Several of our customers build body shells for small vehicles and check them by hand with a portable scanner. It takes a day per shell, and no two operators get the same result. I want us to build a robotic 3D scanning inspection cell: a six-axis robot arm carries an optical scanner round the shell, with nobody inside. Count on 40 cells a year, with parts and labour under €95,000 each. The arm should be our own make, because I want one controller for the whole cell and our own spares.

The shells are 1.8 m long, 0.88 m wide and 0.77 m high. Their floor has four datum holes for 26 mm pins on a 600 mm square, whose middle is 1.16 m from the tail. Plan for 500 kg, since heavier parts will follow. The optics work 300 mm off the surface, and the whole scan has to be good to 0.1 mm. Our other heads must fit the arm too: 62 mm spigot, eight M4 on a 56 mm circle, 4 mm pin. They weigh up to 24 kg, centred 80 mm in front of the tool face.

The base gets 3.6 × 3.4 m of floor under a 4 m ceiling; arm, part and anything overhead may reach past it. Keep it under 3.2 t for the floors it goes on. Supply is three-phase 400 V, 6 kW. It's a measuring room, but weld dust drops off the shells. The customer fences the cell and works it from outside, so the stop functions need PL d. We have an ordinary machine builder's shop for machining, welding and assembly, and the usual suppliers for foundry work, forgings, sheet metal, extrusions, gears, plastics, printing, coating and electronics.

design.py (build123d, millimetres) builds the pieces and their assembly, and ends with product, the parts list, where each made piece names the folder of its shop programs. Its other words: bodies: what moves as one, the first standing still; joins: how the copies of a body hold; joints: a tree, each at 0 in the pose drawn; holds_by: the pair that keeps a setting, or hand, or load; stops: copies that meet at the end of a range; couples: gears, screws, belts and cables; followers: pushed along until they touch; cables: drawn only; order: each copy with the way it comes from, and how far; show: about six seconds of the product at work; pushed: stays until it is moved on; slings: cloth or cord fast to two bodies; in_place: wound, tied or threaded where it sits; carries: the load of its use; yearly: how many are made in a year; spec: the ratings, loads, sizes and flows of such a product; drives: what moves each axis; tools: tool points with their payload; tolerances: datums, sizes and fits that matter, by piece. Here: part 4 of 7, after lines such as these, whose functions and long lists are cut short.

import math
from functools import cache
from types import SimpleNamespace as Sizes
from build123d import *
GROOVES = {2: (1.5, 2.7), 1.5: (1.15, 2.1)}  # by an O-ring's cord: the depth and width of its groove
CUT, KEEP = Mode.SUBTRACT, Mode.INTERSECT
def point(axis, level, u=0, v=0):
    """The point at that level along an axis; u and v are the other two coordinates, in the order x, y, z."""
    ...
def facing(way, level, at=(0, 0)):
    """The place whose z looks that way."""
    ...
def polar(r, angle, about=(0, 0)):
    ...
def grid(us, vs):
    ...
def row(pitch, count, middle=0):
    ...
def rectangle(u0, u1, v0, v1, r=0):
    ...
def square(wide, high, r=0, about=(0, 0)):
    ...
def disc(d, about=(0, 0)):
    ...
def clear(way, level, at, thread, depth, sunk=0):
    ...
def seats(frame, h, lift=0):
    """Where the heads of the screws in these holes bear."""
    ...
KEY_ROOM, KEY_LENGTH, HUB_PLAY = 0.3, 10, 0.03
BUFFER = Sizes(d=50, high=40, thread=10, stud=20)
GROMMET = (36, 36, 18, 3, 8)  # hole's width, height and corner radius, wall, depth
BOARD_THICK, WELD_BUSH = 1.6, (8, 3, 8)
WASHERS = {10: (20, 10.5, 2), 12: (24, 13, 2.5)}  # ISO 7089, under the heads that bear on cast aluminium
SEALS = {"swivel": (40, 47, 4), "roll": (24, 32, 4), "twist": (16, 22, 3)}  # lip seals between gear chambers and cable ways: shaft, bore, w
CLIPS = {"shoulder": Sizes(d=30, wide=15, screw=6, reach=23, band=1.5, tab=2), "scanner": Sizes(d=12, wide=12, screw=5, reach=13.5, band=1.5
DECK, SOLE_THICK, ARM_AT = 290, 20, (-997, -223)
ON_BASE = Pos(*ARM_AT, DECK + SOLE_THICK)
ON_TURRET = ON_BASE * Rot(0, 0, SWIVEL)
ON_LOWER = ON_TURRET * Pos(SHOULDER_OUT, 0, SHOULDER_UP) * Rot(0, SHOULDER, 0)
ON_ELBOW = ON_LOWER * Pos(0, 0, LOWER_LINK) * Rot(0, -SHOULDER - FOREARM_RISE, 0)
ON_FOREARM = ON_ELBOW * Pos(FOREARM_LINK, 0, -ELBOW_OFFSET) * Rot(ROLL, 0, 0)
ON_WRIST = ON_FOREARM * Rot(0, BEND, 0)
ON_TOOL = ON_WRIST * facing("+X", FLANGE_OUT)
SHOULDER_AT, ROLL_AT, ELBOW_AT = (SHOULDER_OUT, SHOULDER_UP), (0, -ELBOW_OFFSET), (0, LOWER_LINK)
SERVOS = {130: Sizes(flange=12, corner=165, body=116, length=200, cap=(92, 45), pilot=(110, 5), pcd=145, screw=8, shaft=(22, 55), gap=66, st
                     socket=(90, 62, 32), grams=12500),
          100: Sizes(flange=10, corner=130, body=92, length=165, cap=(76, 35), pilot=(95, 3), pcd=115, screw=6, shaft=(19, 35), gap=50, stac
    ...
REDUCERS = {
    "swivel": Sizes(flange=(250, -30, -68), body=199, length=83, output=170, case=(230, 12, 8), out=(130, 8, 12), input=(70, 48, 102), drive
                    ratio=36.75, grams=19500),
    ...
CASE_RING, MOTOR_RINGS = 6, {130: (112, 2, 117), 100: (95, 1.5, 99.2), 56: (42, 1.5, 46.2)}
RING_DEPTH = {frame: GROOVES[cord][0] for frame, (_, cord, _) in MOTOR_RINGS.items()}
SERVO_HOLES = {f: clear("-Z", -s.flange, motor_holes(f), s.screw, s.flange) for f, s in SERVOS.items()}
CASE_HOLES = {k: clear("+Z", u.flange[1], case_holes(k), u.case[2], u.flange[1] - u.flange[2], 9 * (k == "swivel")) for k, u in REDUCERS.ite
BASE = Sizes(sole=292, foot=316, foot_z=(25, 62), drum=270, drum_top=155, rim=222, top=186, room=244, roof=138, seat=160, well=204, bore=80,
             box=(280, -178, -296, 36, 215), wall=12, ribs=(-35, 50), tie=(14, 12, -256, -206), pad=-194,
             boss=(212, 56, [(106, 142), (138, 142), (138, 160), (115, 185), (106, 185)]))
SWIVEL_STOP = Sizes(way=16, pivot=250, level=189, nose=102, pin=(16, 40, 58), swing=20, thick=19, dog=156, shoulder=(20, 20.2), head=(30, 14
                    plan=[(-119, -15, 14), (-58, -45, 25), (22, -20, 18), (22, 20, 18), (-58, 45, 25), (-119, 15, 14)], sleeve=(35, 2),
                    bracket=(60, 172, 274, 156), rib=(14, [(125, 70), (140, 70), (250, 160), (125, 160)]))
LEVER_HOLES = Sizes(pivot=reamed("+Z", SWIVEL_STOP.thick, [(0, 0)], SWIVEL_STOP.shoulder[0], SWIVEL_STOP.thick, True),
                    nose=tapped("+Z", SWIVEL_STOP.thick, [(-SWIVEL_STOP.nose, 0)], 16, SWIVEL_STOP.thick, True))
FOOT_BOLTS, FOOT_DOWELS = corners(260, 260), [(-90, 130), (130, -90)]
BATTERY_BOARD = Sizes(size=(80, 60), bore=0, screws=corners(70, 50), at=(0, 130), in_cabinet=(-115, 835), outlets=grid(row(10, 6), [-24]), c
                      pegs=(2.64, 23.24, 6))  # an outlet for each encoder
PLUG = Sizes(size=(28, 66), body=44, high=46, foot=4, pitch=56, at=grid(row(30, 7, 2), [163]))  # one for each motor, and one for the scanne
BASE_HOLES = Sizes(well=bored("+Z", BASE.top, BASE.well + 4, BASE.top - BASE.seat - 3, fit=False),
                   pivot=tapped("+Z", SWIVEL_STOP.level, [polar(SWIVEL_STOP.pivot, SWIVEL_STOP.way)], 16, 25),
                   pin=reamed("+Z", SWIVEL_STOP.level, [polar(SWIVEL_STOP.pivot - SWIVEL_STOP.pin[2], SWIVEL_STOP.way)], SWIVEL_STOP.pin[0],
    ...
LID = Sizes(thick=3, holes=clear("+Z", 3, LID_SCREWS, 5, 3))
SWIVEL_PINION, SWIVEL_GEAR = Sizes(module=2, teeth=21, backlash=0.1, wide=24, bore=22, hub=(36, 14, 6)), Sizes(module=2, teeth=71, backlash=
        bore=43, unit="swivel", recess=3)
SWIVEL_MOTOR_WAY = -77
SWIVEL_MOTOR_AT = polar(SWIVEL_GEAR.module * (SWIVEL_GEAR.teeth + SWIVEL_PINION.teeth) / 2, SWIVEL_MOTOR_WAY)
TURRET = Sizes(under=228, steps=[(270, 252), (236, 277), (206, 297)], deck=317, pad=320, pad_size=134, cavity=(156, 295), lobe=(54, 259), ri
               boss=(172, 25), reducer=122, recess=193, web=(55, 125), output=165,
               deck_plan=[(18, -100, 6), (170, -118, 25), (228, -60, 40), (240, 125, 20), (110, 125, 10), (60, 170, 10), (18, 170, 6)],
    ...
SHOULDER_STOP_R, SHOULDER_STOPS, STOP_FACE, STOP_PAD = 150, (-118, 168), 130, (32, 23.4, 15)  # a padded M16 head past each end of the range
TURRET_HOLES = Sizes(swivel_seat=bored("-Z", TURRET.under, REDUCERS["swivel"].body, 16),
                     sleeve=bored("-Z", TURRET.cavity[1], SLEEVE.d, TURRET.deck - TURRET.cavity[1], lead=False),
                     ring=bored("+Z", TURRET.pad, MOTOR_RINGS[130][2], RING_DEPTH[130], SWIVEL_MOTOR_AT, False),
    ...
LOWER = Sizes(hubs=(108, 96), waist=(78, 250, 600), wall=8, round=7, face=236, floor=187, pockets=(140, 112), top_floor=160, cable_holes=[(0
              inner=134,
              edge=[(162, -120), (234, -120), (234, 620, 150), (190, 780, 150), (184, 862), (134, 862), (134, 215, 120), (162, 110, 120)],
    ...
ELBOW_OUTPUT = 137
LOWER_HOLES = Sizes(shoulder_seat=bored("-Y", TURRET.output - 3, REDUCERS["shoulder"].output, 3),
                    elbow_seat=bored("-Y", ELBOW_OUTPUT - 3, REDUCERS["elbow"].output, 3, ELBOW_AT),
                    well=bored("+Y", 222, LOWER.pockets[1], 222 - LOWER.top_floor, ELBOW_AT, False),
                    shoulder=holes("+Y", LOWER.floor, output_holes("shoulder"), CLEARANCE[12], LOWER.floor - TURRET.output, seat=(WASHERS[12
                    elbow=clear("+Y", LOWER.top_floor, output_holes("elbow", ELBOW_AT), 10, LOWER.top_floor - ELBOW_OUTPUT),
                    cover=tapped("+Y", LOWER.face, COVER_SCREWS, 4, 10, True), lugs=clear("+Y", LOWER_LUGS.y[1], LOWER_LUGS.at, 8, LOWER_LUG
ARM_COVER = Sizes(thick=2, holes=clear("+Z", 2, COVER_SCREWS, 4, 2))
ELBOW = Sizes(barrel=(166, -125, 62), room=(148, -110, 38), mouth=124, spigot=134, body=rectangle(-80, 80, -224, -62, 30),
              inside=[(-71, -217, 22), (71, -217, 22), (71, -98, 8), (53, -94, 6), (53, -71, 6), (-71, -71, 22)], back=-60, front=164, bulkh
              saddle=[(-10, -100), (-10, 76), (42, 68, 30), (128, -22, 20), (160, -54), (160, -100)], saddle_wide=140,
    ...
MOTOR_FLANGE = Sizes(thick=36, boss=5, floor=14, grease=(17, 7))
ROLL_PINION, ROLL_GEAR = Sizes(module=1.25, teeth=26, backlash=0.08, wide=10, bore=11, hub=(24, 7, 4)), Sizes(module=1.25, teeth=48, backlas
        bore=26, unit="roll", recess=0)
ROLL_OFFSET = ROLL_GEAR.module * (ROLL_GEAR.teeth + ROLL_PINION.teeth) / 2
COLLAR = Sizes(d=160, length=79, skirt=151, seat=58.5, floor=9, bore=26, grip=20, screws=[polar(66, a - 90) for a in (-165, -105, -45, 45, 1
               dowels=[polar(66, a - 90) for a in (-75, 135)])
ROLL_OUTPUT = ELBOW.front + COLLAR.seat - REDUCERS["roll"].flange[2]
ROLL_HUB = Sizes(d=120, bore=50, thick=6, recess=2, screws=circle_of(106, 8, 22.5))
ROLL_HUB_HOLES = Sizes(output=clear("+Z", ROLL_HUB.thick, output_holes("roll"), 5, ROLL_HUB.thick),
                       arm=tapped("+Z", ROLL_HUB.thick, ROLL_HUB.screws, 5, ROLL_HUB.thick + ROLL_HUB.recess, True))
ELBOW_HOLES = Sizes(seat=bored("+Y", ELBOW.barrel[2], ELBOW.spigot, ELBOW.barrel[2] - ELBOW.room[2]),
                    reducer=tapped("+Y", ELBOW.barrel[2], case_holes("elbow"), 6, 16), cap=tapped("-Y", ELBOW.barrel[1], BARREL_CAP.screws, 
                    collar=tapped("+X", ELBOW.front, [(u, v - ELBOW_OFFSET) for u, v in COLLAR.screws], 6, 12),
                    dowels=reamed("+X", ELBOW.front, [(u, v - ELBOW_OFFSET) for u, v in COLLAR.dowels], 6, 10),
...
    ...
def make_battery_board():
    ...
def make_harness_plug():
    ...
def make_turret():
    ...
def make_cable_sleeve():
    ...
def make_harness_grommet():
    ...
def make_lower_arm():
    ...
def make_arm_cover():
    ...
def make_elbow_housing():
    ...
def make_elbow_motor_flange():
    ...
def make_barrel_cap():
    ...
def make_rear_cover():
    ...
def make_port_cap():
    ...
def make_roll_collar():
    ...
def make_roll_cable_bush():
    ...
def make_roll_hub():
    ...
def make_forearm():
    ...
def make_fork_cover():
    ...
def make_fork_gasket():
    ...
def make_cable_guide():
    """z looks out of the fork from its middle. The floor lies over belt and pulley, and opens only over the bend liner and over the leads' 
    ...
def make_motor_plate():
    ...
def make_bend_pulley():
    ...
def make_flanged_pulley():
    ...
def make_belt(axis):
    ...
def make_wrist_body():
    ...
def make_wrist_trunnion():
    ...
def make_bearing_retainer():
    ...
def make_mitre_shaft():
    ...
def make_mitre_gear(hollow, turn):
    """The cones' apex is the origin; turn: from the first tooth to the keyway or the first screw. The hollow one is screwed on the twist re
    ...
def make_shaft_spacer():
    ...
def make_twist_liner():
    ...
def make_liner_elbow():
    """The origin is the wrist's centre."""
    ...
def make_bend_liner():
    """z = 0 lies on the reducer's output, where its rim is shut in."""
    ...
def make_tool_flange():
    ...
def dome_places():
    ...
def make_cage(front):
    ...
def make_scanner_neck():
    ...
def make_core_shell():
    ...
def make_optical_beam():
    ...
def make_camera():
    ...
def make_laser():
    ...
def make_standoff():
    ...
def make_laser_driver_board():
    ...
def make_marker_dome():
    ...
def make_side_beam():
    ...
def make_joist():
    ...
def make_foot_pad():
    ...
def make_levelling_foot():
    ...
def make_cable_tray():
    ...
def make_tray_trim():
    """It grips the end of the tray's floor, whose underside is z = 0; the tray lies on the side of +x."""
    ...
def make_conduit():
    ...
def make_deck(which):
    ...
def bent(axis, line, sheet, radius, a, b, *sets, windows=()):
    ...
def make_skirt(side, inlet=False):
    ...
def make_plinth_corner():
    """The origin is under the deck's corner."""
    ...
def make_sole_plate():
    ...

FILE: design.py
def lug_holes(kind):
    return clear("+Z", LUG_THICK, grid([0], row(APPARATUS[kind][1] + LUG, 2)), 4, LUG_THICK)


@cache
def make_apparatus(kind):
    wide, high, deep, _ = APPARATUS[kind]
    with BuildPart() as unit:
        prism("Z", square(wide, high, 3), 0, deep)
        prism("Z", square(wide - 10, high + 2 * LUG, 3), 0, LUG_THICK)
        prism("Z", square(wide - 20, 16, 1, (0, high / 2 - 20)), deep, deep + 10)  # terminals
        prism("Z", square(wide - 20, 16, 1, (0, 20 - high / 2)), deep, deep + 10)
        if kind in MIDDLE_STRIPS:
            prism("Z", square(wide - 20, MIDDLE_STRIPS[kind], 1), deep, deep + 10)
        drill(lug_holes(kind))
    return unit.part


def make_stop_button():
    """z looks out of the panel."""
    return lathe_piece([(0, -18), *steps((SWITCHES.barrel, -18, 0), (29.5, 0, 11), (18, 11, 20)), (20, 20), (20, 39, 8), (0, 39)])


@cache
def make_safety_socket():
    s = SAFETY_SOCKET
    top = s.flange[1] + s.nose[1]
    return lathe_piece([(0, -s.shank), *steps((s.thread, -s.shank, 0), (s.flange[0], 0, s.flange[1]), (s.nose[0], s.flange[1], top)), (0, top)])


@cache
def make_panel_button(keyed=False):
    b = BUTTONS
    with BuildPart() as button:
        turned([(0, -b.deep), *steps((SWITCHES.barrel - 2, -b.deep, -b.thread), (SWITCHES.barrel, -b.thread, 0), (b.bezel[0], 0, b.bezel[1]),
                                     (b.cap[0], b.bezel[1], b.cap[1])), (0, b.cap[1])])
        if keyed:
            prism("Y", rectangle(-b.key[0] / 2, b.key[0] / 2, b.cap[1] - 4, b.key[2], 4), -b.key[1] / 2, b.key[1] / 2)
    return button.part


def make_monitor():
    """z looks out of the panel; the screen stands in its window."""
    m, behind_it = MONITOR, -CABINET.sheet
    with BuildPart() as monitor:
        prism("Z", square(*m.size[:2], 6), behind_it - m.size[2], behind_it)
        prism("Z", square(*m.body[:2], 6), behind_it - m.body[2], behind_it)
        prism("Z", square(*m.screen, 3), behind_it, 0)
        drill(MONITOR_THREADS)
    return monitor.part


def make_pendant_holder():
    return bent("X", HOLDER_LINE, CABINET.sheet, CABINET.sheet, -PENDANT.holder[0] / 2, PENDANT.holder[0] / 2)


def make_teach_pendant():
    """It stands on y = 0, and z looks out of its face."""
    (wide, high, deep), (*screen, level) = PENDANT.size, PENDANT.screen
    with BuildPart() as pendant:
        prism("Z", rectangle(-wide / 2, wide / 2, 0, high, 16), 0, deep)
        fillet(pendant.edges().filter_by(Plane.XY), 4)
        prism("Z", square(*screen, 3, (0, level)), deep - 2, deep, CUT)
    return pendant.part


def make_pendant_button():
    return lathe_piece([(0, 0), *steps((24, 0, 6), (16, 6, 14)), (16, 14), (16, 28, 6), (0, 28)])


def make_stop_contacts():
    return plate(square(20, 38, 2), 29)


def make_main_switch():
    side, deep = SWITCHES.body
    with BuildPart() as switch:
        prism("Z", square(side, side, 4), -CABINET.sheet - deep, -CABINET.sheet)
        prism("Z", square(6, 6), -CABINET.sheet, 14)
        drill(SWITCH_THREADS)
    return switch.part


def make_switch_knob():
    side, thick = SWITCHES.plate
    with BuildPart() as knob:
        prism("Z", square(side, side, 4), 0, thick)
        rod("Z", 38, thick, thick + 8)
        prism("Z", square(10, 44, 4), thick + 2, thick + 26)
        prism("Z", square(6.1, 6.1), 0, 15, CUT)
        drill(KNOB_HOLES)
    return knob.part


def make_fan():
    with BuildPart() as fan:
        prism("Z", square(120, 120, 6), 0, 38)
        turned(rectangle(24, 57, 0, 32), mode=CUT)
        drill(FAN_THREADS)
    return fan.part


def make_fan_mat():
    return plate(disc(MATS.fan), MATS.thick)


def make_vent_mat():
    return plate(MATS.vents, MATS.thick)


# Where things stand
SWIVEL_UNIT = ON_TURRET * facing("-Z", BASE.seat)
SWIVEL_OUTPUT = ON_BASE * facing("-Z", BASE.seat)
SWIVEL_INPUT = ON_TURRET * Rot(0, 0, SWIVEL_MOTOR_WAY) * facing("-Z", BASE.seat)
SWIVEL_GEAR_AT = SWIVEL_INPUT * facing("-Z", SWIVEL_GEAR.recess - REDUCERS["swivel"].input[2])
SWIVEL_MOTOR = ON_TURRET * facing("-Z", TURRET.pad, SWIVEL_MOTOR_AT) * Rot(0, 0, -90)
SWIVEL_ROTOR = ON_TURRET * Pos(*SWIVEL_MOTOR_AT) * Rot(0, 0, SWIVEL_MOTOR_WAY + 180 + 180 / SWIVEL_PINION.teeth) * facing("-Z", TURRET.pad)
SWIVEL_PINION_AT = SWIVEL_ROTOR * Pos(0, 0, SERVOS[130].shaft[1] - SWIVEL_PINION.wide)
SHOULDER_UNIT = ON_TURRET * facing("+Y", TURRET.output, SHOULDER_AT)
SHOULDER_MOTOR = ON_TURRET * facing("+Y", TURRET.boss[1], SHOULDER_AT)
ELBOW_UNIT = ON_ELBOW * facing("+Y", ELBOW_OUTPUT)
ELBOW_FLANGE_AT = ON_ELBOW * facing("+Y", ELBOW.barrel[2])
ELBOW_MOTOR = ELBOW_FLANGE_AT * Pos(0, 0, -MOTOR_FLANGE.boss)
BARREL_CAP_AT, PORT_CAP_AT = ON_ELBOW * facing("-Y", ELBOW.barrel[1]), ON_ELBOW * facing("-Y", ELBOW.port[1], ELBOW.port[2])
REAR_COVER_AT = ON_ELBOW * facing("-X", ELBOW.back) * Rot(0, 0, 180)

COLLAR_AT = ON_ELBOW * facing("+X", ELBOW.front, ROLL_AT)
ROLL_UNIT = ON_ELBOW * facing("+X", ROLL_OUTPUT, ROLL_AT)
ROLL_GEAR_AT = ROLL_UNIT * facing("-Z", ROLL_GEAR.recess - REDUCERS["roll"].input[2])
ROLL_MOTOR = COLLAR_AT * Pos(0, -ROLL_OFFSET)
ROLL_ROTOR = ROLL_MOTOR * Rot(0, 0, 90 + 180 / ROLL_PINION.teeth)
ROLL_PINION_AT, ROLL_HUB_AT = ROLL_ROTOR * Pos(0, 0, COLLAR.floor + 1), ON_FOREARM * facing("+X", FORK.seat - ROLL_HUB.thick)
SIDES = {"bend": ON_FOREARM * facing("-Y", 0), "twist": ON_FOREARM * facing("+Y", 0)}  # z looks out of the fork
WRIST_MOTORS = {k: at * Pos(WRIST_MOTOR_X[k], -BELT.motor_z, FORK.floor) for k, at in SIDES.items()}
BELT_LEAN = {k: math.degrees(math.atan2(BELT.motor_z, -x)) for k, x in WRIST_MOTOR_X.items()}
WRIST_ROTORS = {k: at * Rot(0, 0, BELT_LEAN[k] + 90 + 180 / BELT.pulley) for k, at in WRIST_MOTORS.items()}
WRIST_INPUTS = {k: at * Rot(0, 0, BELT_LEAN[k] + 90 + (BELT_SPAN[k] / BELT.pitch - 0.5) % 1 * 360 / BELT.pulley) for k, at in SIDES.items()}
PULLEY_LEVEL = BELT.middle - BELT.face / 2
BEND_UNIT = SIDES["bend"] * facing("-Z", WRIST.output)
TWIST_UNIT = ON_WRIST * facing("+X", WRIST.nose - REDUCERS["wrist"].flange[2])
TRUNNION_AT, MITRE_SHAFT_AT, HOLLOW_MITRE_AT = ON_WRIST * facing("+Y", 0), WRIST_INPUTS["twist"], ON_WRIST * facing("+X", 0)
RETAINER_AT, BEND_OUTPUT = TRUNNION_AT * Pos(0, 0, TRUNNION.face), ON_WRIST * facing("+Y", -WRIST.output)
PULLEYS = [at * Pos(0, 0, PULLEY_LEVEL) for at in [*[rotor * Pos(0, 0, -FORK.floor) for rotor in WRIST_ROTORS.values()], MITRE_SHAFT_AT]]
BEND_PULLEY_AT = WRIST_INPUTS["bend"] * Pos(0, 0, WRIST.output + REDUCERS["wrist"].input[2])
BASE_EARTH = seats(ON_BASE, BASE_HOLES.earth)[0] * Rot(0, 0, -90)
STOP_LEVER_AT = seats(ON_BASE, BASE_HOLES.pivot)[0] * Rot(0, 0, SWIVEL_STOP.way)
STOP_PADS = [*seats(ON_TURRET, TURRET_HOLES.stops), *seats(STOP_LEVER_AT, LEVER_HOLES.nose), *seats(ON_ELBOW, ELBOW_HOLES.dog)]
SEALS_AT = {"swivel": SWIVEL_GEAR_AT * Pos(0, 0, SWIVEL_GEAR.recess), "roll": ROLL_GEAR_AT * Pos(0, 0, ROLL_GEAR.wide - SEALS["roll"][2]),
            "twist": HOLLOW_MITRE_AT * Pos(0, 0, LINER_ELBOW.nose - SEALS["twist"][2])}
SHOULDER_CLIP = seats(ON_TURRET, TURRET_HOLES.clip)[0] * Rot(0, 0, 120)
LID_AT, ARM_COVER_AT = ON_BASE * facing("-Y", BASE.box[2]), ON_LOWER * facing("-Y", LOWER.face + ARM_COVER.thick)
CORE_AT = ON_TOOL * Pos(0, 0, CORE.floor)
BEAM_AT = CORE_AT * Pos(0, 0, CORE.rows[-1][0])
SCANNER_CAMERAS = [BEAM_AT * Pos(*at, CORE.beam) for at in CORE.cameras]
SCANNER_CLIP = seats(CORE_AT, CORE_HOLES.clip)[0]
DRIVER_BOARD_AT = BEAM_AT * facing("-Z", -DRIVER_BOARD.standoff)
SCANNER_DOMES = [ON_TOOL * at for at in dome_places()]
ON_MAST = Pos(*MAST_AT, DECK)
MAST_FOOT_AT = ON_MAST * Pos(0, 0, MAST.pad)
ON_BOOM = ON_MAST * Rot(0, 0, BOOM_WAY)
RISER_AT = ON_BOOM * Pos(MAST.boom[2], 0, MAST.boom[3]) * Rot(0, MAST.riser[1] - 90, 0)
MAST_HEAD_AT = RISER_AT * Pos(MAST.riser[0], 0, 0) * Rot(0, 90 - MAST.riser[1], 0) * Rot(0, 0, 180)
ON_TRACKER = MAST_HEAD_AT * Pos(0, 0, MAST.head[2] + TRACKER.under)
PODS = [ON_TRACKER * Rot(-90 - TRACKER.tilt, 0, 0) * Rot(0, 0, turn) * Pos(TRACKER.cameras, 0, 0) for turn in (0, 180)]
BAR_CLAMPS = [ON_TRACKER * facing("+X", x - BAR_CLAMP.thick / 2) for x in row(BAR_CLAMP.apart, 2)]
BAR_COLLARS = [ON_TRACKER * facing("+X", x - BAR_COLLAR.thick / 2) for x in row(BAR_CLAMP.apart - BAR_CLAMP.thick - BAR_COLLAR.thick - 2 * BAR_COLLAR.play, 2)]
TRACKER_CAMERAS = [at * Pos(0, 0, TRACKER.camera) for at in PODS]
LAMP_BOARDS = [at * Pos(0, 0, TRACKER.board) for at in PODS]
ON_SLIDE = Pos(SLIDE_X, 0, DECK)
RAILS = [ON_SLIDE * Pos(x, 0, RAIL_LEVEL) for x in row(BED.gauge, 2)]
SUPPORTS = {k: ON_SLIDE * Pos(0, y, BED.thick) for k, y in SUPPORTS_AT.items()}
SLIDE_BRACKET_AT, SLIDE_MOTOR = ON_SLIDE * Pos(0, SLIDE_MOTOR_Y, BED.thick), ON_SLIDE * facing("+Y", SLIDE_MOTOR_Y, (0, SCREW.axis))
NUT_AT, CARRIAGE_AT = ON_SLIDE * Pos(0, SCREW.nut_at, SCREW.axis), ON_SLIDE * Pos(0, 0, CARRIAGE.level)
STOP_REACH = STROKE / 2 + CARRIAGE.size[1] / 2 + BUFFER.high + BED.stop[1]
END_STOPS = [ON_SLIDE * Rot(0, 0, turn) * Pos(BED.stop_x * (1 if turn else -1), STOP_REACH, BED.thick) * Rot(90, 0, 0) for turn in (180, 0)]
LIMIT_REACH = STROKE / 2 - LIMIT.early + (RAIL.blocks + RAIL.block[2]) / 2
SWITCH_POSTS = [ON_SLIDE * Pos(BED.post_x, y, BED.thick) * Rot(0, 0, -90) * Rot(90, 0, 0) for y in row(2 * LIMIT_REACH, 2)]
LIMITS = [at * Pos(*LIMIT.holes.at[0], (BED.gauge - RAIL.block[0]) / 2 + BED.post_x - LIMIT.gap) for at in SWITCH_POSTS]
ZONE_POST = ON_SLIDE * Pos(ZONE.post_x, ZONE_Y, BED.thick) * Rot(0, 0, 90) * Rot(90, 0, 0)
ZONE_SWITCH = ZONE_POST * Pos(*ZONE.holes.at[0], -CARRIAGE.size[0] / 2 - ZONE.post_x - LIMIT.gap)
LIMIT_NUTS = [at * facing(way, level, h.at[0]) for at, h in [*grid(SWITCH_POSTS, [LIMIT.holes]), (ZONE_POST, ZONE.holes)] for way, level in (("+Z", h.level), ("-Z", 0))]
WALLS = [ON_SLIDE * Pos(0, sum(HOUSING.open) / 2) * Rot(0, 0, turn) * Pos(HOUSING.wide / 2, 0) for turn in (0, 180)]
SLIDE_ENDS = [ON_SLIDE * Pos(0, y) * Rot(0, 0, turn) for y, turn in zip(HOUSING.open, (180, 0))]
BELLOWS_CREST = HOUSING.high + HOUSING.sheet + 3
BELLOWS_AT = [ON_SLIDE * Rot(0, 0, turn) * Pos(0, CARRIAGE.saddle[0] / 2, BELLOWS_CREST) for turn in (180, 0)]
LEDGES = [at * Pos(-HOUSING.sheet - HOUSING.ledge[0] / 2, 0, BELLOWS_CREST - BELLOWS.rib[1] - HOUSING.ledge[1]) for at in WALLS]
SADDLE_AT = CARRIAGE_AT * Pos(0, 0, CARRIAGE.thick)
CHAIN_ENDS = [ON_SLIDE * Pos(TABLE_CABLE[0], CHAIN.lower), SADDLE_AT * Pos(TABLE_CABLE[0], CHAIN.upper) * Rot(0, 180, 0)]
SLIDE_GROMMETS = [facing("-Z", DECK - PLINTH.deck, DECK_CABLES[0]), *[Pos(*at, DECK) for at in DECK_CABLES[1:]], SADDLE_AT * facing("-Z", 0, TABLE_CABLE)]
ON_DRUM = ON_SLIDE * Pos(0, 0, FLOOR_LEVEL)
SLEWING_AT, TABLE_AT, HAT_AT = ON_DRUM * Pos(0, 0, SLEWING_LEVEL), ON_DRUM * Pos(0, 0, TABLE_LEVEL), ON_DRUM * Pos(TABLE_DRIVE_X, 0, DRUM.floor)
HEAD_BRACKETS = [SLEWING_AT * Rot(0, 0, turn) * Pos(0, 0, -STAND.ring[2] - ENCODER.bracket[3]) for turn in (0, 180)]
READ_HEADS = [at * Pos(0, HEAD_R, ENCODER.bracket[3]) for at in HEAD_BRACKETS]
GEARBOX_AT = HAT_AT * Pos(0, 0, HAT.top - HAT.sheet)
TABLE_MOTOR, TABLE_PINION_AT = GEARBOX_AT * Pos(0, 0, -GEARBOX.length), GEARBOX_AT * Rot(0, 0, 180 / TABLE_PINION.teeth)
TABLE_PINION_SEAT = TABLE_PINION_AT * Pos(0, 0, GEARBOX.shaft[1] - TABLE_PINION.wide)
TABLE_DOMES = [TABLE_AT * Pos(*at, TABLE.thick) for at in TABLE.domes]
POSTS = [TABLE_AT * Pos(*at, TABLE.thick) for at in TABLE.posts]
ON_CABINET = Pos(*CABINET_AT, DECK)
CABINET_SIDES = [ON_CABINET * Rot(0, 0, 90 * k) * Pos(0, -CABINET.size[1 - k % 2] / 2, CABINET.floor) for k in range(4)]  # front, service, back, left; y looks inward
CABINET_POSTS = [at * Pos(-CABINET.size[k % 2] / 2, 0) for k, at in enumerate(CABINET_SIDES)]
MOUNTING_AT = ON_CABINET * Pos(CABINET.plate[1], 0, CABINET.floor) * Rot(0, 0, -90)
APPARATUS_AT = {kind: [MOUNTING_AT * facing("+Y", CABINET.plate[2], at) for at in places] for kind, (*_, places) in APPARATUS.items()}
DOOR_AT = CABINET_SIDES[1] * facing("-Y", CABINET.sheet)
BATTERY_BOARDS = [ON_BASE * facing("+Y", BASE.box[2] + WELD_BUSH[2], BATTERY_BOARD.at),
                  MOUNTING_AT * facing("+Y", CABINET.plate[2] + WELD_BUSH[2], BATTERY_BOARD.in_cabinet) * Rot(0, 0, 90)]
SAFETY_SOCKETS = [CABINET_SIDES[2] * facing("-Y", 0, at) for at in SAFETY_SOCKET.at]
ROOF_AT = ON_CABINET * Pos(0, 0, CABINET.high)
STOP_AT, MAIN_AT, MONITOR_AT, *BUTTONS_AT = [CABINET_SIDES[2] * facing("-Y", 0, at) for at in (SWITCHES.stop, SWITCHES.main, MONITOR.at, *BUTTONS.at)]
HOLDER_AT = CABINET_SIDES[2] * Pos(0, 0, PENDANT.level)
PENDANT_AT = HOLDER_AT * facing("-Y", -CABINET.sheet - PENDANT.play / 2, (0, CABINET.sheet))
GLAND_AT = ON_CABINET * Pos(*CABINET.mains, CABINET.floor)
EARTHS = [*[ON_CABINET * Pos(*at, CABINET.floor) for at in CABINET.earths], DOOR_AT * facing("-Z", 0, CABINET.door_earth) * Rot(0, 0, 90)]
DECK_EARTH = ON_CABINET * Pos(*CABINET.deck_earth)
EARTH_TERMINALS = [*[at * Pos(0, 0, EARTH_STUD.flange[1]) for at in EARTHS], DECK_EARTH, BASE_EARTH]
EARTH_WASHERS = [at * Pos(0, 0, EARTH_STUD.terminal) for at in EARTH_TERMINALS]
EARTH_SEATS = [at * Pos(0, 0, EARTH_STUD.washer[2]) for at in EARTH_WASHERS]
TOWER_AT = ROOF_AT * Pos(*CABINET.tower, CABINET.roof)
FLOOR = Location()
SKIRTS = [Rot(0, 0, 90 * k) * Pos(0, -PLINTH.size[1 - k % 2] / 2) for k in range(4)]
FORK_COVERS = [at * Pos(0, 0, FORK.wide / 2 + GASKET.squeezed) for at in SIDES.values()]
LAMP_RINGS = [at * Pos(0, 0, BOARD_THICK) for at in LAMP_BOARDS]
PLUGS = [ON_BASE * facing("-Y", BASE.pad, at) for at in PLUG.at]
BLOCKS = [ON_SLIDE * Pos(*at, RAIL_LEVEL) for at in BLOCKS_AT]
SCREW_AT, FAN_AT = ON_SLIDE * Pos(0, 0, SCREW.axis), CABINET_SIDES[2] * facing("+Y", CABINET.sheet, SWITCHES.fan)
LARGE_SERVOS, SMALL_SERVOS, AXIS_SERVOS = [SWIVEL_MOTOR, SHOULDER_MOTOR], [ROLL_MOTOR, *WRIST_MOTORS.values()], [SLIDE_MOTOR, TABLE_MOTOR]
SMALL_ROTORS = [ROLL_ROTOR, *WRIST_ROTORS.values()]


def round_the_case(unit, frame):
    u = REDUCERS[unit]
    return Sizes(size=(round(u.body - 2 * GROOVES[2][0]), 2), at=frame * Pos(0, 0, u.flange[2] - CASE_RING))


def under_the_motor(size, frame):
    bore, cord, _ = MOTOR_RINGS[size]
    return Sizes(size=(bore, cord), at=frame * Pos(0, 0, RING_DEPTH[size] - cord / 2))


O_RINGS = {"Swivel": round_the_case("swivel", SWIVEL_UNIT), "Shoulder": round_the_case("shoulder", SHOULDER_UNIT), "Elbow": round_the_case("elbow", ELBOW_UNIT),
           "Roll": round_the_case("roll", ROLL_UNIT), "Twist": round_the_case("wrist", TWIST_UNIT),
           "Trunnion": Sizes(size=(round(WRIST.bore - 2 * GROOVES[2][0]), 2), at=TRUNNION_AT * Pos(0, 0, TRUNNION.ring)),
           "Swivel motor": under_the_motor(130, SWIVEL_MOTOR), "Shoulder motor": under_the_motor(130, SHOULDER_MOTOR),
           "Elbow motor": under_the_motor(100, ELBOW_MOTOR), "Roll motor": under_the_motor(56, ROLL_MOTOR)}


def via(body, frame, *places, bend=0, tight=1):
    """Corners of a cable's way. bend: their radius, if not the cable's least; tight: how far a bundle is drawn together there."""
    return [Sizes(body=body, at=(frame * Pos(*at)).position, bend=bend, tight=tight) for at in places]


def legs(course):
    """A plane across each straight leg, carried from one to the next without twist."""
    ways = [(b.at - a.at).normalized() for a, b in zip(course, course[1:])]
    across = [Plane((0, 0, 0), z_dir=ways[0]).x_dir]
    for a, b in zip(ways, ways[1:]):
        across.append(across[-1] - (a + b) * (across[-1].dot(b) / (1 + a.dot(b))))
    return [Plane(corner.at, x, z) for corner, x, z in zip(course, across, ways)]


def round_the_harness(frame):
    """The place of a grommet, turned so that its holes meet the cables."""
    leg = min(legs(ARM_COURSE), key=lambda leg: (frame.position - leg.origin).cross(leg.z_dir).length)
    return Plane(frame.position, leg.x_dir, Plane(frame).z_dir).location


def through_clip(body, frame, where, start, end, bend):
    c = CLIPS[where]
    return via(body, frame, *[(x, -c.reach, c.d / 2 + c.band) for x in (start, end)], bend=bend)


# The harness rises through the swivel, and crosses shoulder and elbow in loops of over 520, which their whole ranges don't draw taut.
# The scanner's leads take up the twist in a coil of four turns. Grommets and clips grip the cables on both sides of each loop
COIL_R, COIL_LEVEL, COIL_PITCH = CORE.coil
LOOP_Y, (LOW_WAY, HIGH_WAY) = 92, [z for _, z in LOWER.cable_holes]
IN_THE_SWIVEL = [*via("frame", ON_BASE, (0, -70, 100), (0, 0, 100), bend=35), *via("turret", ON_TURRET, (0, 0, 300), (0, 0, 340))]
TO_THE_ELBOW = [*via("turret", ON_TURRET, (0, 0, 395), (206, -14, 424), (283, 5, 440), bend=35), *through_clip("turret", SHOULDER_CLIP, "shoulder", -48, 45, 35),
                *via("turret", ON_TURRET, (320, 40, 645), (362, 66, 540), bend=35), *via("lower arm", ON_TURRET, (298, LOOP_Y, 505), (275, LOOP_Y, 625), bend=35),
                *via("lower arm", ON_LOWER, (0, LOOP_Y, LOW_WAY), (0, 190, LOW_WAY), (0, 190, HIGH_WAY), (0, 97, HIGH_WAY), (90, 100, 565), bend=35),
                *via("elbow", ON_LOWER, (258, 105, 595), (248, 115, 720), bend=35),
                *via("elbow", ON_ELBOW, *[point("Y", y, *ELBOW.cable) for y in (117, 60)], bend=35)]
TO_THE_WRIST = [*via("elbow", ON_ELBOW, point("Y", 10, *ELBOW.cable), (90, *ROLL_AT), bend=30, tight=0.88), *via("forearm", ON_FOREARM, (-340, 0, 0), tight=0.88)]
TO_THE_SCANNER = [*via("forearm", ON_FOREARM, (-290, 0, 0), *[point("Y", y, *FORK.cable) for y in (-20, -GUIDE.leads)], point("Y", -GUIDE.leads, *polar(-2, GUIDE_WAY)),
                       bend=17, tight=0.88),
                  *via("wrist", ON_WRIST, (0, 0, 0), bend=LINER_ELBOW.bend), *via("tool", CORE_AT, (0, 0, 9), (-17, -COIL_R, COIL_LEVEL), (COIL_R, -COIL_R, COIL_LEVEL)),
                  *via("tool", CORE_AT, *[(*polar(COIL_R * math.sqrt(2), 90 * k - 45), COIL_LEVEL + k * COIL_PITCH / 4) for k in range(1, 15)], bend=COIL_R),
                  *via("tool", CORE_AT, (-COIL_R, -COIL_R, 80), (COIL_R, -COIL_R, 88), bend=17), *through_clip("tool", SCANNER_CLIP, "scanner", COIL_R, -8, 16)]
ARM_COURSE = IN_THE_SWIVEL + TO_THE_ELBOW + TO_THE_WRIST + TO_THE_SCANNER
ARM_GROMMETS = [round_the_harness(at) for at in [*[ON_LOWER * facing("-Y", LOWER.inner, at) for at in LOWER.cable_holes],
                                                 ON_ELBOW * facing("+Y", ELBOW.body[1][0], ELBOW.cable)]]


def toward(at, other, level):
    """The place whose x looks at the other point."""
    return Pos(*at, level) * Rot(0, 0, math.degrees(math.atan2(other[1] - at[1], other[0] - at[0])))


def on_all(places, h, lift=0):
    return [seat for at in places for seat in seats(at, h, lift)]


def behind(frame, h):
    """The seats at the far end of through holes."""
    return [at * Pos(0, 0, -h.depth) * Rot(180, 0, 0) for at in seats(frame, h)]


def on_shaft(frame, h, shaft, length):
    """A set screw whose tip bears on the shaft."""
    return seats(frame, h, shaft / 2 + length - abs(h.level))


# what they fasten: body, kind, diameter, length, seats. Locked screws and set screws are bought with thread lock on them; those that touch ABS have a nylon patch
SCREWS = {
    "base": ("frame", "Locked", 16, 80, seats(ON_BASE, BASE_HOLES.bolts)),
    "swivel output": ("frame", "Locked", 12, 40, seats(ON_BASE, BASE_HOLES.output)),
    "box lid": ("frame", "Button", 5, 12, seats(LID_AT, LID.holes)),
    **{f"battery board {k}": ("frame", "Cap", 3, 8, [at * Pos(*hole, BOARD_THICK) for hole in BATTERY_BOARD.screws]) for k, at in enumerate(BATTERY_BOARDS, 1)},
    "lever's nose": ("stop lever", "Locked", 16, 20, seats(STOP_LEVER_AT, LEVER_HOLES.nose)),
    "swivel dog": ("turret", "Locked", 16, 20, seats(ON_TURRET, TURRET_HOLES.dog)),
    "plugs": ("frame", "Cap", 4, 10, on_all(PLUGS, PLUG_HOLES)),
    "base earth": ("frame", "Cap", 6, 10, [EARTH_SEATS[5]]),
    "swivel case": ("turret", "Locked", 8, 45, seats(SWIVEL_UNIT, CASE_HOLES["swivel"])),
    "swivel gear": ("swivel input", "Locked", 5, 30, seats(SWIVEL_GEAR_AT, gear_holes(SWIVEL_GEAR))),
    "swivel pinion": ("swivel rotor", "Set", 6, 6, on_shaft(SWIVEL_PINION_AT, hub_thread(SWIVEL_PINION), SWIVEL_PINION.bore, 6)),
    "swivel grease": ("turret", "Set", 8, 8, seats(ON_TURRET, TURRET_HOLES.grease, -1)),
    "shoulder stops": ("turret", "Locked", 16, 20, seats(ON_TURRET, TURRET_HOLES.stops)),
    "shoulder grease": ("turret", "Set", 8, 8, seats(ON_TURRET, TURRET_HOLES.plugs, -1)),
    "shoulder clip": ("turret", "Locked", 6, 12, seats(ON_TURRET, TURRET_HOLES.clip, CLIPS["shoulder"].tab)),
    "swivel motor": ("turret", "Locked", 8, 25, seats(SWIVEL_MOTOR, SERVO_HOLES[130])),
    "shoulder motor": ("turret", "Locked", 8, 25, seats(SHOULDER_MOTOR, SERVO_HOLES[130])),
    "shoulder case": ("turret", "Locked", 8, 40, seats(SHOULDER_UNIT, CASE_HOLES["shoulder"])),
    "shoulder output": ("lower arm", "Locked", 12, 45, seats(ON_LOWER, LOWER_HOLES.shoulder, WASHERS[12][2])),
    "elbow output": ("lower arm", "Locked", 10, 45, seats(ON_LOWER, LOWER_HOLES.elbow, WASHERS[10][2])),
    "arm cover": ("lower arm", "Locked button", 4, 10, seats(ON_LOWER, LOWER_HOLES.cover, ARM_COVER.thick)),
    "elbow motor": ("elbow", "Locked", 6, 20, seats(ELBOW_MOTOR, SERVO_HOLES[100])),
    "elbow case": ("elbow", "Locked", 6, 70, seats(ELBOW_UNIT, CASE_HOLES["elbow"])),
    "elbow grease": ("elbow", "Set", 8, 8, seats(ELBOW_FLANGE_AT, MOTOR_FLANGE_HOLES.fill, -2) + seats(ELBOW_FLANGE_AT, MOTOR_FLANGE_HOLES.vent, -4)),
    "elbow dog": ("elbow", "Locked", 16, 20, seats(ON_ELBOW, ELBOW_HOLES.dog)),
    "barrel cap": ("elbow", "Locked", 4, 16, seats(BARREL_CAP_AT, BARREL_CAP_HOLES)),
    "rear cover": ("elbow", "Locked", 5, 20, seats(REAR_COVER_AT, REAR_COVER_HOLES)),
    "port cap": ("elbow", "Locked", 4, 12, seats(PORT_CAP_AT, PORT_CAP_HOLES)),
    "roll motor": ("elbow", "Locked", 4, 16, seats(ROLL_MOTOR, SERVO_HOLES[56])),
    "roll pinion": ("roll rotor", "Set", 4, 6, on_shaft(ROLL_PINION_AT, hub_thread(ROLL_PINION), ROLL_PINION.bore, 6)),
    "roll grease": ("elbow", "Set", 8, 8, seats(COLLAR_AT, COLLAR_HOLES.fill, -1) + seats(COLLAR_AT, COLLAR_HOLES.vent, -1)),

    "collar": ("elbow", "Locked", 6, 30, seats(COLLAR_AT, COLLAR_HOLES.screws)),
    "roll gear": ("roll input", "Locked", 4, 10, seats(ROLL_GEAR_AT, gear_holes(ROLL_GEAR))),
    "roll case": ("elbow", "Locked", 5, 20, seats(ROLL_UNIT, CASE_HOLES["roll"])),
    "roll hub": ("forearm", "Locked", 5, 12, seats(ROLL_HUB_AT, ROLL_HUB_HOLES.output)),
    "roll output": ("forearm", "Locked", 5, 20, behind(ON_FOREARM, FOREARM_HOLES.flange)),
    "bend case": ("forearm", "Locked", 3, 12, behind(BEND_UNIT, CASE_HOLES["wrist"])),
    "bend output": ("wrist", "Locked", 4, 12, seats(ON_WRIST, WRIST_HOLES.output)),
    "bend pulley": ("bend input", "Locked button", 3, 6, seats(BEND_PULLEY_AT, PULLEY_HOLES)),
    "bend motor": ("forearm", "Locked", 4, 12, seats(WRIST_MOTORS["bend"], SERVO_HOLES[56])),
    "bend motor pulley": ("bend rotor", "Set", 4, 6, on_shaft(PULLEYS[0], PULLEY_SET, SERVOS[56].shaft[0], 6)),
    "twist motor": ("forearm", "Locked", 4, 12, seats(WRIST_MOTORS["twist"], SERVO_HOLES[56])),
    "twist motor pulley": ("twist rotor", "Set", 4, 6, on_shaft(PULLEYS[1], PULLEY_SET, SERVOS[56].shaft[0], 6)),
    "shaft pulley": ("mitre shaft", "Set", 4, 6, on_shaft(PULLEYS[2], PULLEY_SET, MITRE_SHAFT[-1][0] - HUB_PLAY, 6)),
    "mitre gear": ("mitre shaft", "Set", 4, 6, on_shaft(MITRE_SHAFT_AT, MITRE_SET, MITRE_SHAFT[0][0] - HUB_PLAY, 6)),
    "hollow mitre gear": ("twist input", "Locked button", 3, 16, seats(HOLLOW_MITRE_AT, MITRE_HOLES)),
    "wrist grease": ("wrist", "Set", 8, 8, seats(ON_WRIST, WRIST_HOLES.grease, -2)),
    "motor plates": ("forearm", "Locked", 4, 12, [at * Pos(*slot, MOTOR_PLATE.thick) for at in WRIST_MOTORS.values() for slot in MOTOR_PLATE.slots]),
    "cable guide": ("forearm", "Locked", 4, 16, seats(SIDES["bend"], GUIDE_HOLES)),
    "fork covers": ("forearm", "Locked", 3, 10, on_all(FORK_COVERS, FORK_COVER_HOLES)),
    "trunnion": ("wrist", "Locked", 3, 25, seats(RETAINER_AT, RETAINER_HOLES)),
    "twist case": ("wrist", "Locked", 3, 16, seats(TWIST_UNIT, CASE_HOLES["wrist"])),
    "tool flange": ("tool", "Locked", 4, 16, seats(ON_TOOL, TOOL_FLANGE_HOLES.output)),
    "neck": ("tool", "Locked", 4, 16, seats(ON_TOOL, NECK_HOLES.flange)),
    "core": ("tool", "Locked", 4, 25, seats(ON_TOOL, NECK_HOLES.cage, SCANNER.wall + CORE.base)),
    "scanner clip": ("tool", "Locked", 5, 10, seats(CORE_AT, CORE_HOLES.clip, CLIPS["scanner"].tab)),
    "beam": ("tool", "Locked", 4, 16, seats(BEAM_AT, BEAM_HOLES.core)),
    "scanner cameras": ("tool", "Locked", 3, 10, on_all(SCANNER_CAMERAS, CAMERA_HOLES)),
    "driver board": ("tool", "Locked", 3, 8, [DRIVER_BOARD_AT * Pos(*at, BOARD_THICK) for at in DRIVER_BOARD.screws]),
    "scanner domes": ("tool", "Patched", 4, 16, [at * Pos(0, 0, DOME.seat) for at in SCANNER_DOMES]),
    "mast": ("frame", "Cap", 16, 40, seats(MAST_FOOT_AT, MAST_FOOT_HOLES)),
    "tracker": ("frame", "Tapping", 4.2, 19, seats(MAST_HEAD_AT, MAST_HEAD_HOLES.housing)),
    "clamp feet": ("frame", "Locked", 6, 16, seats(MAST_HEAD_AT, MAST_HEAD_HOLES.clamps)),
    "bar clamps": ("frame", "Cap", 6, 30, on_all(BAR_CLAMPS, BAR_CLAMP_HOLES.head)),
    "tracker cameras": ("tracker", "Locked", 3, 10, on_all(TRACKER_CAMERAS, CAMERA_HOLES)),
    "lamp rings": ("tracker", "Locked", 3, 16, on_all(LAMP_RINGS, LAMP_RING_HOLES)),
    "bed": ("frame", "Locked", 10, 30, seats(ON_SLIDE, BED_HOLES.deck)),
    "rails": ("frame", "Locked", 8, 30, on_all(RAILS, RAIL_HOLES)),
    "supports": ("frame", "Locked", 10, 80, on_all(SUPPORTS.values(), SUPPORT_HOLES)),
    "slide bracket": ("frame", "Locked", 10, 80, seats(SLIDE_BRACKET_AT, BRACKET_HOLES.bed)),
    "slide motor": ("frame", "Locked", 5, 16, seats(SLIDE_MOTOR, SERVO_HOLES[80])),
    "ball nut": ("carriage", "Locked", 8, 25, seats(NUT_AT, NUT_HOLES)),
    "blocks": ("carriage", "Locked", 8, 35, seats(CARRIAGE_AT, CARRIAGE_HOLES.blocks)),
    "nut block": ("carriage", "Locked", 8, 35, seats(CARRIAGE_AT, CARRIAGE_HOLES.nut)),
    "saddle": ("carriage", "Locked", 10, 35, seats(CARRIAGE_AT, CARRIAGE_HOLES.saddle)),
    "chain on the deck": ("frame", "Locked", 5, 12, seats(CHAIN_ENDS[0], CHAIN_HOLES)),
    "chain on the saddle": ("carriage", "Locked", 5, 12, seats(CHAIN_ENDS[1], CHAIN_HOLES)),
    "walls": ("frame", "Cap", 8, 12, on_all(WALLS, WALL_BOLT_HOLES)),
    "drum": ("carriage", "Locked", 10, 20, seats(ON_DRUM, FLOOR_HOLES.saddle)),
    "table motor": ("carriage", "Locked", 5, 16, seats(TABLE_MOTOR, SERVO_HOLES[80])),
    "gearbox": ("carriage", "Locked", 6, 16, seats(HAT_AT, HAT_HOLES.box)),
    "table pinion": ("table pinion", "Set", 6, 6, on_shaft(TABLE_PINION_SEAT, hub_thread(TABLE_PINION), TABLE_PINION.bore, 6)),
    "drive bracket": ("carriage", "Locked", 8, 16, seats(HAT_AT, HAT_HOLES.feet)),
    "slewing ring": ("carriage", "Locked", 12, 50, seats(SLEWING_AT, SLEWING_HOLES.inner)),
    "read heads": ("carriage", "Locked", 4, 16, on_all(HEAD_BRACKETS, HEAD_BRACKET_HOLES, ENCODER.foot[1])),
    "table": ("table", "Locked", 12, 50, seats(TABLE_AT, TABLE_HOLES.ring)),
    "table domes": ("table", "Cap", 4, 16, [at * Pos(0, 0, DOME.seat) for at in TABLE_DOMES]),
    "posts": ("table", "Cap", 8, 25, on_all(POSTS, POST_HOLES)),
    "cabinet": ("frame", "Cap", 10, 16, seats(ON_CABINET, CABINET_FLOOR_HOLES)),
    "deck earth": ("frame", "Cap", 6, 10, [EARTH_SEATS[4]]),
    "apparatus": ("frame", "Cap", 4, 8, [seat for kind, places in APPARATUS_AT.items() for seat in on_all(places, lug_holes(kind))]),
    "fan": ("frame", "Button", 4, 12, seats(CABINET_SIDES[2], SWITCH_HOLES.fan)),
    "monitor": ("frame", "Button", 4, 12, seats(CABINET_SIDES[2], SWITCH_HOLES.monitor)),
    "main switch": ("frame", "Button", 4, 16, seats(MAIN_AT, KNOB_HOLES)),
    "service panel": ("frame", "Button", 5, 8, seats(DOOR_AT, DOOR_HOLES)),
}


def screw_seats(*size):
    return [at for _, *kind, places in SCREWS.values() if tuple(kind) == size for at in places]


if __name__ == "__main__":
    assembly = Compound(children=[
        *[Pos(0, y, FRAME_UNDER) * make_side_beam() for y in row(2 * PLINTH.rails, 2)],  # Side beam
        *[Pos(x, 0, FRAME_UNDER) * Rot(0, 0, 90) * make_joist() for x in PLINTH.joists],  # Joist
        *[Pos(*at, FRAME_UNDER - PLINTH.pad[1]) * make_foot_pad() for at in FEET],  # Foot pad
        *[Pos(*at, DECK - PLINTH.deck - PLINTH.pad[1]) * make_foot_pad() for at in LIFTS],  # Lifting pad
        Pos(0, TRAY.y) * make_cable_tray(),  # Cable tray-1
        *[Pos(x, TRAY.y, TRAY.floor) * Rot(0, 0, turn) * make_tray_trim() for x, turn in zip(TRAY.ends, (0, 180))],  # Tray trim
        *[Pos(*at, CONDUIT_LEVEL) * make_conduit() for at in CONDUITS_AT],  # Conduit
        *[Pos(*at) * make_levelling_foot() for at in FEET],  # Levelling foot
        *[Pos(*at, DECK) * make_grommet(FOOT.way, FOOT.way, FOOT.way / 2, FOOT.way, 8) for at in FEET + LIFTS],  # Deck plug
        Pos(0, 0, DECK - PLINTH.deck) * make_deck("arm"),  # Arm deck-1
        Pos(0, 0, DECK - PLINTH.deck) * make_deck("slide"),  # Slide deck-1
        SKIRTS[0] * make_skirt(0),  # Long skirt-1
        SKIRTS[2] * make_skirt(0, True),  # Back skirt-1
        SKIRTS[2] * facing("-Y", 0, MAINS_INLET.at) * make_grommet(MAINS_INLET.d, MAINS_INLET.d, MAINS_INLET.d / 2, 5, 8),  # Mains grommet-1
        *[at * make_skirt(1) for at in SKIRTS[1::2]],  # Short skirt
        *[Rot(0, 0, 90 * k) * Pos(DECK_HALF[k % 2], DECK_HALF[1 - k % 2]) * make_plinth_corner() for k in range(4)],  # Plinth corner
        Pos(*ARM_AT, DECK) * make_sole_plate(),  # Sole plate-1
        ON_BASE * make_grommet(SOLE.bore, SOLE.bore, SOLE.bore / 2, 4, 30),  # Sole grommet-1
        ON_BASE * Pos(*FOOT_DOWELS[0], -SOLE_THICK) * make_dowel(12, 32),  # Base dowel-1
        ON_BASE * toward(*FOOT_DOWELS[::-1], -SOLE_THICK) * make_diamond_pin(12, 32, SOLE_THICK),  # Base diamond pin-1
        ON_BASE * make_base(),  # Base-1
        LID_AT * make_box_lid(),  # Box lid-1
        *[at * make_battery_board() for at in BATTERY_BOARDS],  # Battery board
        *[at * Pos(*hole, -WELD_BUSH[2]) * make_sleeve(*WELD_BUSH) for at in BATTERY_BOARDS for hole in BATTERY_BOARD.screws],  # Weld bush
        *[at * make_harness_plug() for at in PLUGS[:6]],  # Harness connector
        PLUGS[6] * make_harness_plug(),  # Scanner connector-1
        STOP_LEVER_AT * make_stop_lever(),  # Stop lever-1
        STOP_LEVER_AT * make_shoulder_screw(),  # Shoulder screw-1
        seats(ON_BASE, BASE_HOLES.pin, -SWIVEL_STOP.pin[1] / 2)[0] * make_dowel(*SWIVEL_STOP.pin[:2]),  # Stop pin-1
        ON_TURRET * make_turret(),  # Turret-1
        ON_TURRET * Pos(0, 0, TURRET.deck) * make_cable_sleeve(),  # Cable sleeve-1
        round_the_harness(ON_TURRET * Pos(0, 0, TURRET.deck + 3)) * make_harness_grommet(),  # Harness grommet-1
        *[at * make_clamping_grommet() for at in ARM_GROMMETS],  # Clamping grommet
        SHOULDER_CLIP * make_p_clip("shoulder"),  # Harness clip-1
        SEALS_AT["swivel"] * make_lip_seal("swivel"),  # Swivel seal-1
        SEALS_AT["roll"] * make_lip_seal("roll"),  # Roll seal-1
        SEALS_AT["twist"] * make_lip_seal("twist"),  # Twist seal-1
        O_RINGS["Swivel"].at * make_o_ring(*O_RINGS["Swivel"].size),  # Swivel O-ring-1
        O_RINGS["Shoulder"].at * make_o_ring(*O_RINGS["Shoulder"].size),  # Shoulder O-ring-1
        O_RINGS["Elbow"].at * make_o_ring(*O_RINGS["Elbow"].size),  # Elbow O-ring-1
        O_RINGS["Roll"].at * make_o_ring(*O_RINGS["Roll"].size),  # Roll O-ring-1
        O_RINGS["Twist"].at * make_o_ring(*O_RINGS["Twist"].size),  # Twist O-ring-1
        O_RINGS["Trunnion"].at * make_o_ring(*O_RINGS["Trunnion"].size),  # Trunnion O-ring-1
        O_RINGS["Swivel motor"].at * make_o_ring(*O_RINGS["Swivel motor"].size),  # Swivel motor O-ring-1
        O_RINGS["Shoulder motor"].at * make_o_ring(*O_RINGS["Shoulder motor"].size),  # Shoulder motor O-ring-1
        O_RINGS["Elbow motor"].at * make_o_ring(*O_RINGS["Elbow motor"].size),  # Elbow motor O-ring-1
        O_RINGS["Roll motor"].at * make_o_ring(*O_RINGS["Roll motor"].size),  # Roll motor O-ring-1
        *[at * make_sleeve(*STOP_PAD) for at in STOP_PADS],  # Stop pad
        STOP_PADS[2] * make_nose_sleeve(),  # Nose sleeve-1
        *[at * make_grommet(*GROMMET) for at in SLIDE_GROMMETS],  # Cable grommet
        *[at * make_buffer() for at in on_all(END_STOPS, STOP_HOLES)],  # Buffer
        SWIVEL_UNIT * make_reducer_case("swivel"),  # Swivel reducer case-1
        SWIVEL_OUTPUT * make_reducer_output("swivel"),  # Swivel reducer output-1
        SWIVEL_INPUT * make_reducer_input("swivel"),  # Swivel reducer input-1
        SWIVEL_GEAR_AT * make_swivel_gear(),  # Swivel gear-1
        SWIVEL_PINION_AT * make_swivel_pinion(),  # Swivel pinion-1
        *[at * make_servo_case(130) for at in LARGE_SERVOS],  # Large servo case
        *[at * make_servo_stator(130) for at in LARGE_SERVOS],  # Large servo stator
        *[at * make_servo_rotor(130) for at in (SWIVEL_ROTOR, SHOULDER_MOTOR)],  # Large servo rotor
        *[at * make_servo_brake(130) for at in LARGE_SERVOS],  # Large servo brake
        *[at * make_servo_encoder(130) for at in LARGE_SERVOS],  # Large servo encoder
        SHOULDER_UNIT * make_reducer_case("shoulder"),  # Shoulder reducer case-1
        ON_LOWER * facing("+Y", TURRET.output) * make_reducer_output("shoulder"),  # Shoulder reducer output-1
        SHOULDER_UNIT * make_reducer_input("shoulder"),  # Shoulder reducer input-1
        ON_LOWER * make_lower_arm(),  # Lower arm-1
        ARM_COVER_AT * make_arm_cover(),  # Arm cover-1
        *[at * make_sleeve(*WASHERS[12]) for at in seats(ON_LOWER, LOWER_HOLES.shoulder)],  # Washer M12
        *[at * make_sleeve(*WASHERS[10]) for at in seats(ON_LOWER, LOWER_HOLES.elbow)],  # Washer M10
        ELBOW_UNIT * make_reducer_case("elbow"),  # Elbow reducer case-1
        ON_LOWER * facing("+Y", ELBOW_OUTPUT, ELBOW_AT) * make_reducer_output("elbow"),  # Elbow reducer output-1
        ELBOW_UNIT * make_reducer_input("elbow"),  # Elbow reducer input-1
        ELBOW_FLANGE_AT * make_elbow_motor_flange(),  # Elbow motor flange-1
        ELBOW_MOTOR * make_servo_case(100),  # Elbow servo case-1

        ELBOW_MOTOR * make_servo_stator(100),  # Elbow servo stator-1
        ELBOW_MOTOR * make_servo_rotor(100),  # Elbow servo rotor-1
        ELBOW_MOTOR * make_servo_brake(100),  # Elbow servo brake-1
        ELBOW_MOTOR * make_servo_encoder(100),  # Elbow servo encoder-1
        ON_ELBOW * make_elbow_housing(),  # Elbow housing-1
        BARREL_CAP_AT * make_barrel_cap(),  # Barrel cap-1
        REAR_COVER_AT * make_rear_cover(),  # Rear cover-1
        PORT_CAP_AT * make_port_cap(),  # Port cap-1
        COLLAR_AT * make_roll_collar(),  # Roll collar-1
        COLLAR_AT * make_roll_cable_bush(),  # Roll cable bush-1
        COLLAR_AT * Pos(*COLLAR.dowels[0], -9) * make_dowel(6, 20),  # Collar dowel-1
        COLLAR_AT * toward(*COLLAR.dowels[::-1], -9) * make_diamond_pin(6, 20, 9),  # Collar diamond pin-1
        *[at * make_servo_case(56) for at in SMALL_SERVOS],  # Small servo case
        *[at * make_servo_stator(56) for at in SMALL_SERVOS],  # Small servo stator
        *[at * make_servo_rotor(56) for at in SMALL_ROTORS],  # Small servo rotor
        *[at * make_servo_brake(56) for at in SMALL_SERVOS],  # Small servo brake
        *[at * make_servo_encoder(56) for at in SMALL_SERVOS],  # Small servo encoder
        ROLL_PINION_AT * make_roll_pinion(),  # Roll pinion-1
        ROLL_GEAR_AT * make_roll_gear(),  # Roll gear-1
        ROLL_UNIT * make_reducer_case("roll"),  # Roll reducer case-1
        ROLL_HUB_AT * make_reducer_output("roll"),  # Roll reducer output-1
        ROLL_HUB_AT * make_roll_hub(),  # Roll hub-1
        ROLL_UNIT * make_reducer_input("roll"),  # Roll reducer input-1
        ON_FOREARM * make_forearm(),  # Forearm-1
        *[at * make_fork_cover() for at in FORK_COVERS],  # Fork cover
        *[at * Pos(0, 0, -(GASKET.thick + GASKET.squeezed) / 2) * make_fork_gasket() for at in FORK_COVERS],  # Fork gasket
        SIDES["bend"] * make_cable_guide(),  # Cable guide-1
        SIDES["bend"] * Pos(*FORK.cable, FORK.floor) * make_grommet(*GUIDE.grommet),  # Fork grommet-1
        *[at * make_motor_plate() for at in WRIST_MOTORS.values()],  # Motor plate
        *[at * make_flanged_pulley() for at in PULLEYS],  # Flanged pulley
        WRIST_MOTORS["bend"] * Rot(0, 0, BELT_LEAN["bend"]) * Pos(0, 0, BELT.middle - FORK.floor) * make_belt("bend"),  # Bend belt-1
        WRIST_MOTORS["twist"] * Rot(0, 0, BELT_LEAN["twist"]) * Pos(0, 0, BELT.middle - FORK.floor) * make_belt("twist"),  # Twist belt-1
        BEND_PULLEY_AT * make_bend_pulley(),  # Bend pulley-1
        BEND_UNIT * make_reducer_case("wrist"),  # Bend reducer case-1
        BEND_OUTPUT * make_reducer_output("wrist"),  # Bend reducer output-1
        BEND_OUTPUT * make_bend_liner(),  # Bend liner-1
        ON_WRIST * make_liner_elbow(),  # Liner elbow-1
        WRIST_INPUTS["bend"] * facing("-Z", WRIST.output) * make_reducer_input("wrist"),  # Bend reducer input-1
        ON_WRIST * make_wrist_body(),  # Wrist body-1
        TRUNNION_AT * make_wrist_trunnion(),  # Wrist trunnion-1
        RETAINER_AT * make_bearing_retainer(),  # Bearing retainer-1
        TRUNNION_AT * Pos(0, 0, TRUNNION.shoulder[1]) * make_bearing_ring(*SIDE_BEARING, False),  # Side bearing inner ring-1
        TRUNNION_AT * Pos(0, 0, TRUNNION.shoulder[1]) * make_bearing_ring(*SIDE_BEARING, True),  # Side bearing outer ring-1
        *[TRUNNION_AT * Pos(0, 0, z) * make_bearing_ring(*SHAFT_BEARING, False) for z in SHAFT_BEARINGS_AT],  # Shaft bearing inner ring
        *[TRUNNION_AT * Pos(0, 0, z) * make_bearing_ring(*SHAFT_BEARING, True) for z in SHAFT_BEARINGS_AT],  # Shaft bearing outer ring
        MITRE_SHAFT_AT * make_mitre_shaft(),  # Mitre shaft-1
        MITRE_SHAFT_AT * Pos(0, 0, MITRE_KEYS[10]) * make_key(10),  # Gear key-1
        MITRE_SHAFT_AT * Pos(0, 0, MITRE_KEYS[11]) * make_key(11),  # Pulley key-1
        TRUNNION_AT * Pos(0, 0, TRUNNION.nose[1]) * make_shaft_spacer(),  # Shaft spacer-1
        MITRE_SHAFT_AT * make_mitre_gear(False, (TRUNNION_AT.inverse() * MITRE_SHAFT_AT).orientation.Z),  # Driving mitre gear-1
        HOLLOW_MITRE_AT * make_mitre_gear(True, 180 / MITRE.teeth),  # Hollow mitre gear-1
        TWIST_UNIT * make_reducer_case("wrist"),  # Twist reducer case-1
        TWIST_UNIT * make_reducer_output("wrist"),  # Twist reducer output-1
        TWIST_UNIT * make_reducer_input("wrist"),  # Twist reducer input-1
        ON_TOOL * make_tool_flange(),  # Tool flange-1
        TWIST_UNIT * make_twist_liner(),  # Twist liner-1
        ON_TOOL * toward(TOOL_FLANGE.pin[0], (0, 0), -5) * make_diamond_pin(4, 10, 5),  # Flange diamond pin-1
        ON_TOOL * make_scanner_neck(),  # Scanner neck-1
        ON_TOOL * make_cage(False),  # Cage back-1
        ON_TOOL * make_cage(True),  # Cage front-1
        CORE_AT * make_core_shell(),  # Core shell-1
        SCANNER_CLIP * make_p_clip("scanner"),  # Scanner clip-1
        BEAM_AT * make_optical_beam(),  # Optical beam-1
        *[at * make_camera() for at in SCANNER_CAMERAS + TRACKER_CAMERAS],  # Camera
        *[BEAM_AT * Pos(*at, -14) * make_laser() for at in CORE.lasers],  # Line laser
        *[BEAM_AT * facing("-Z", 0, at) * make_standoff() for at in DRIVER_BOARD.screws],  # Standoff
        DRIVER_BOARD_AT * make_laser_driver_board(),  # Laser driver board-1
        *[at * make_marker_dome() for at in SCANNER_DOMES + TABLE_DOMES],  # Marker dome
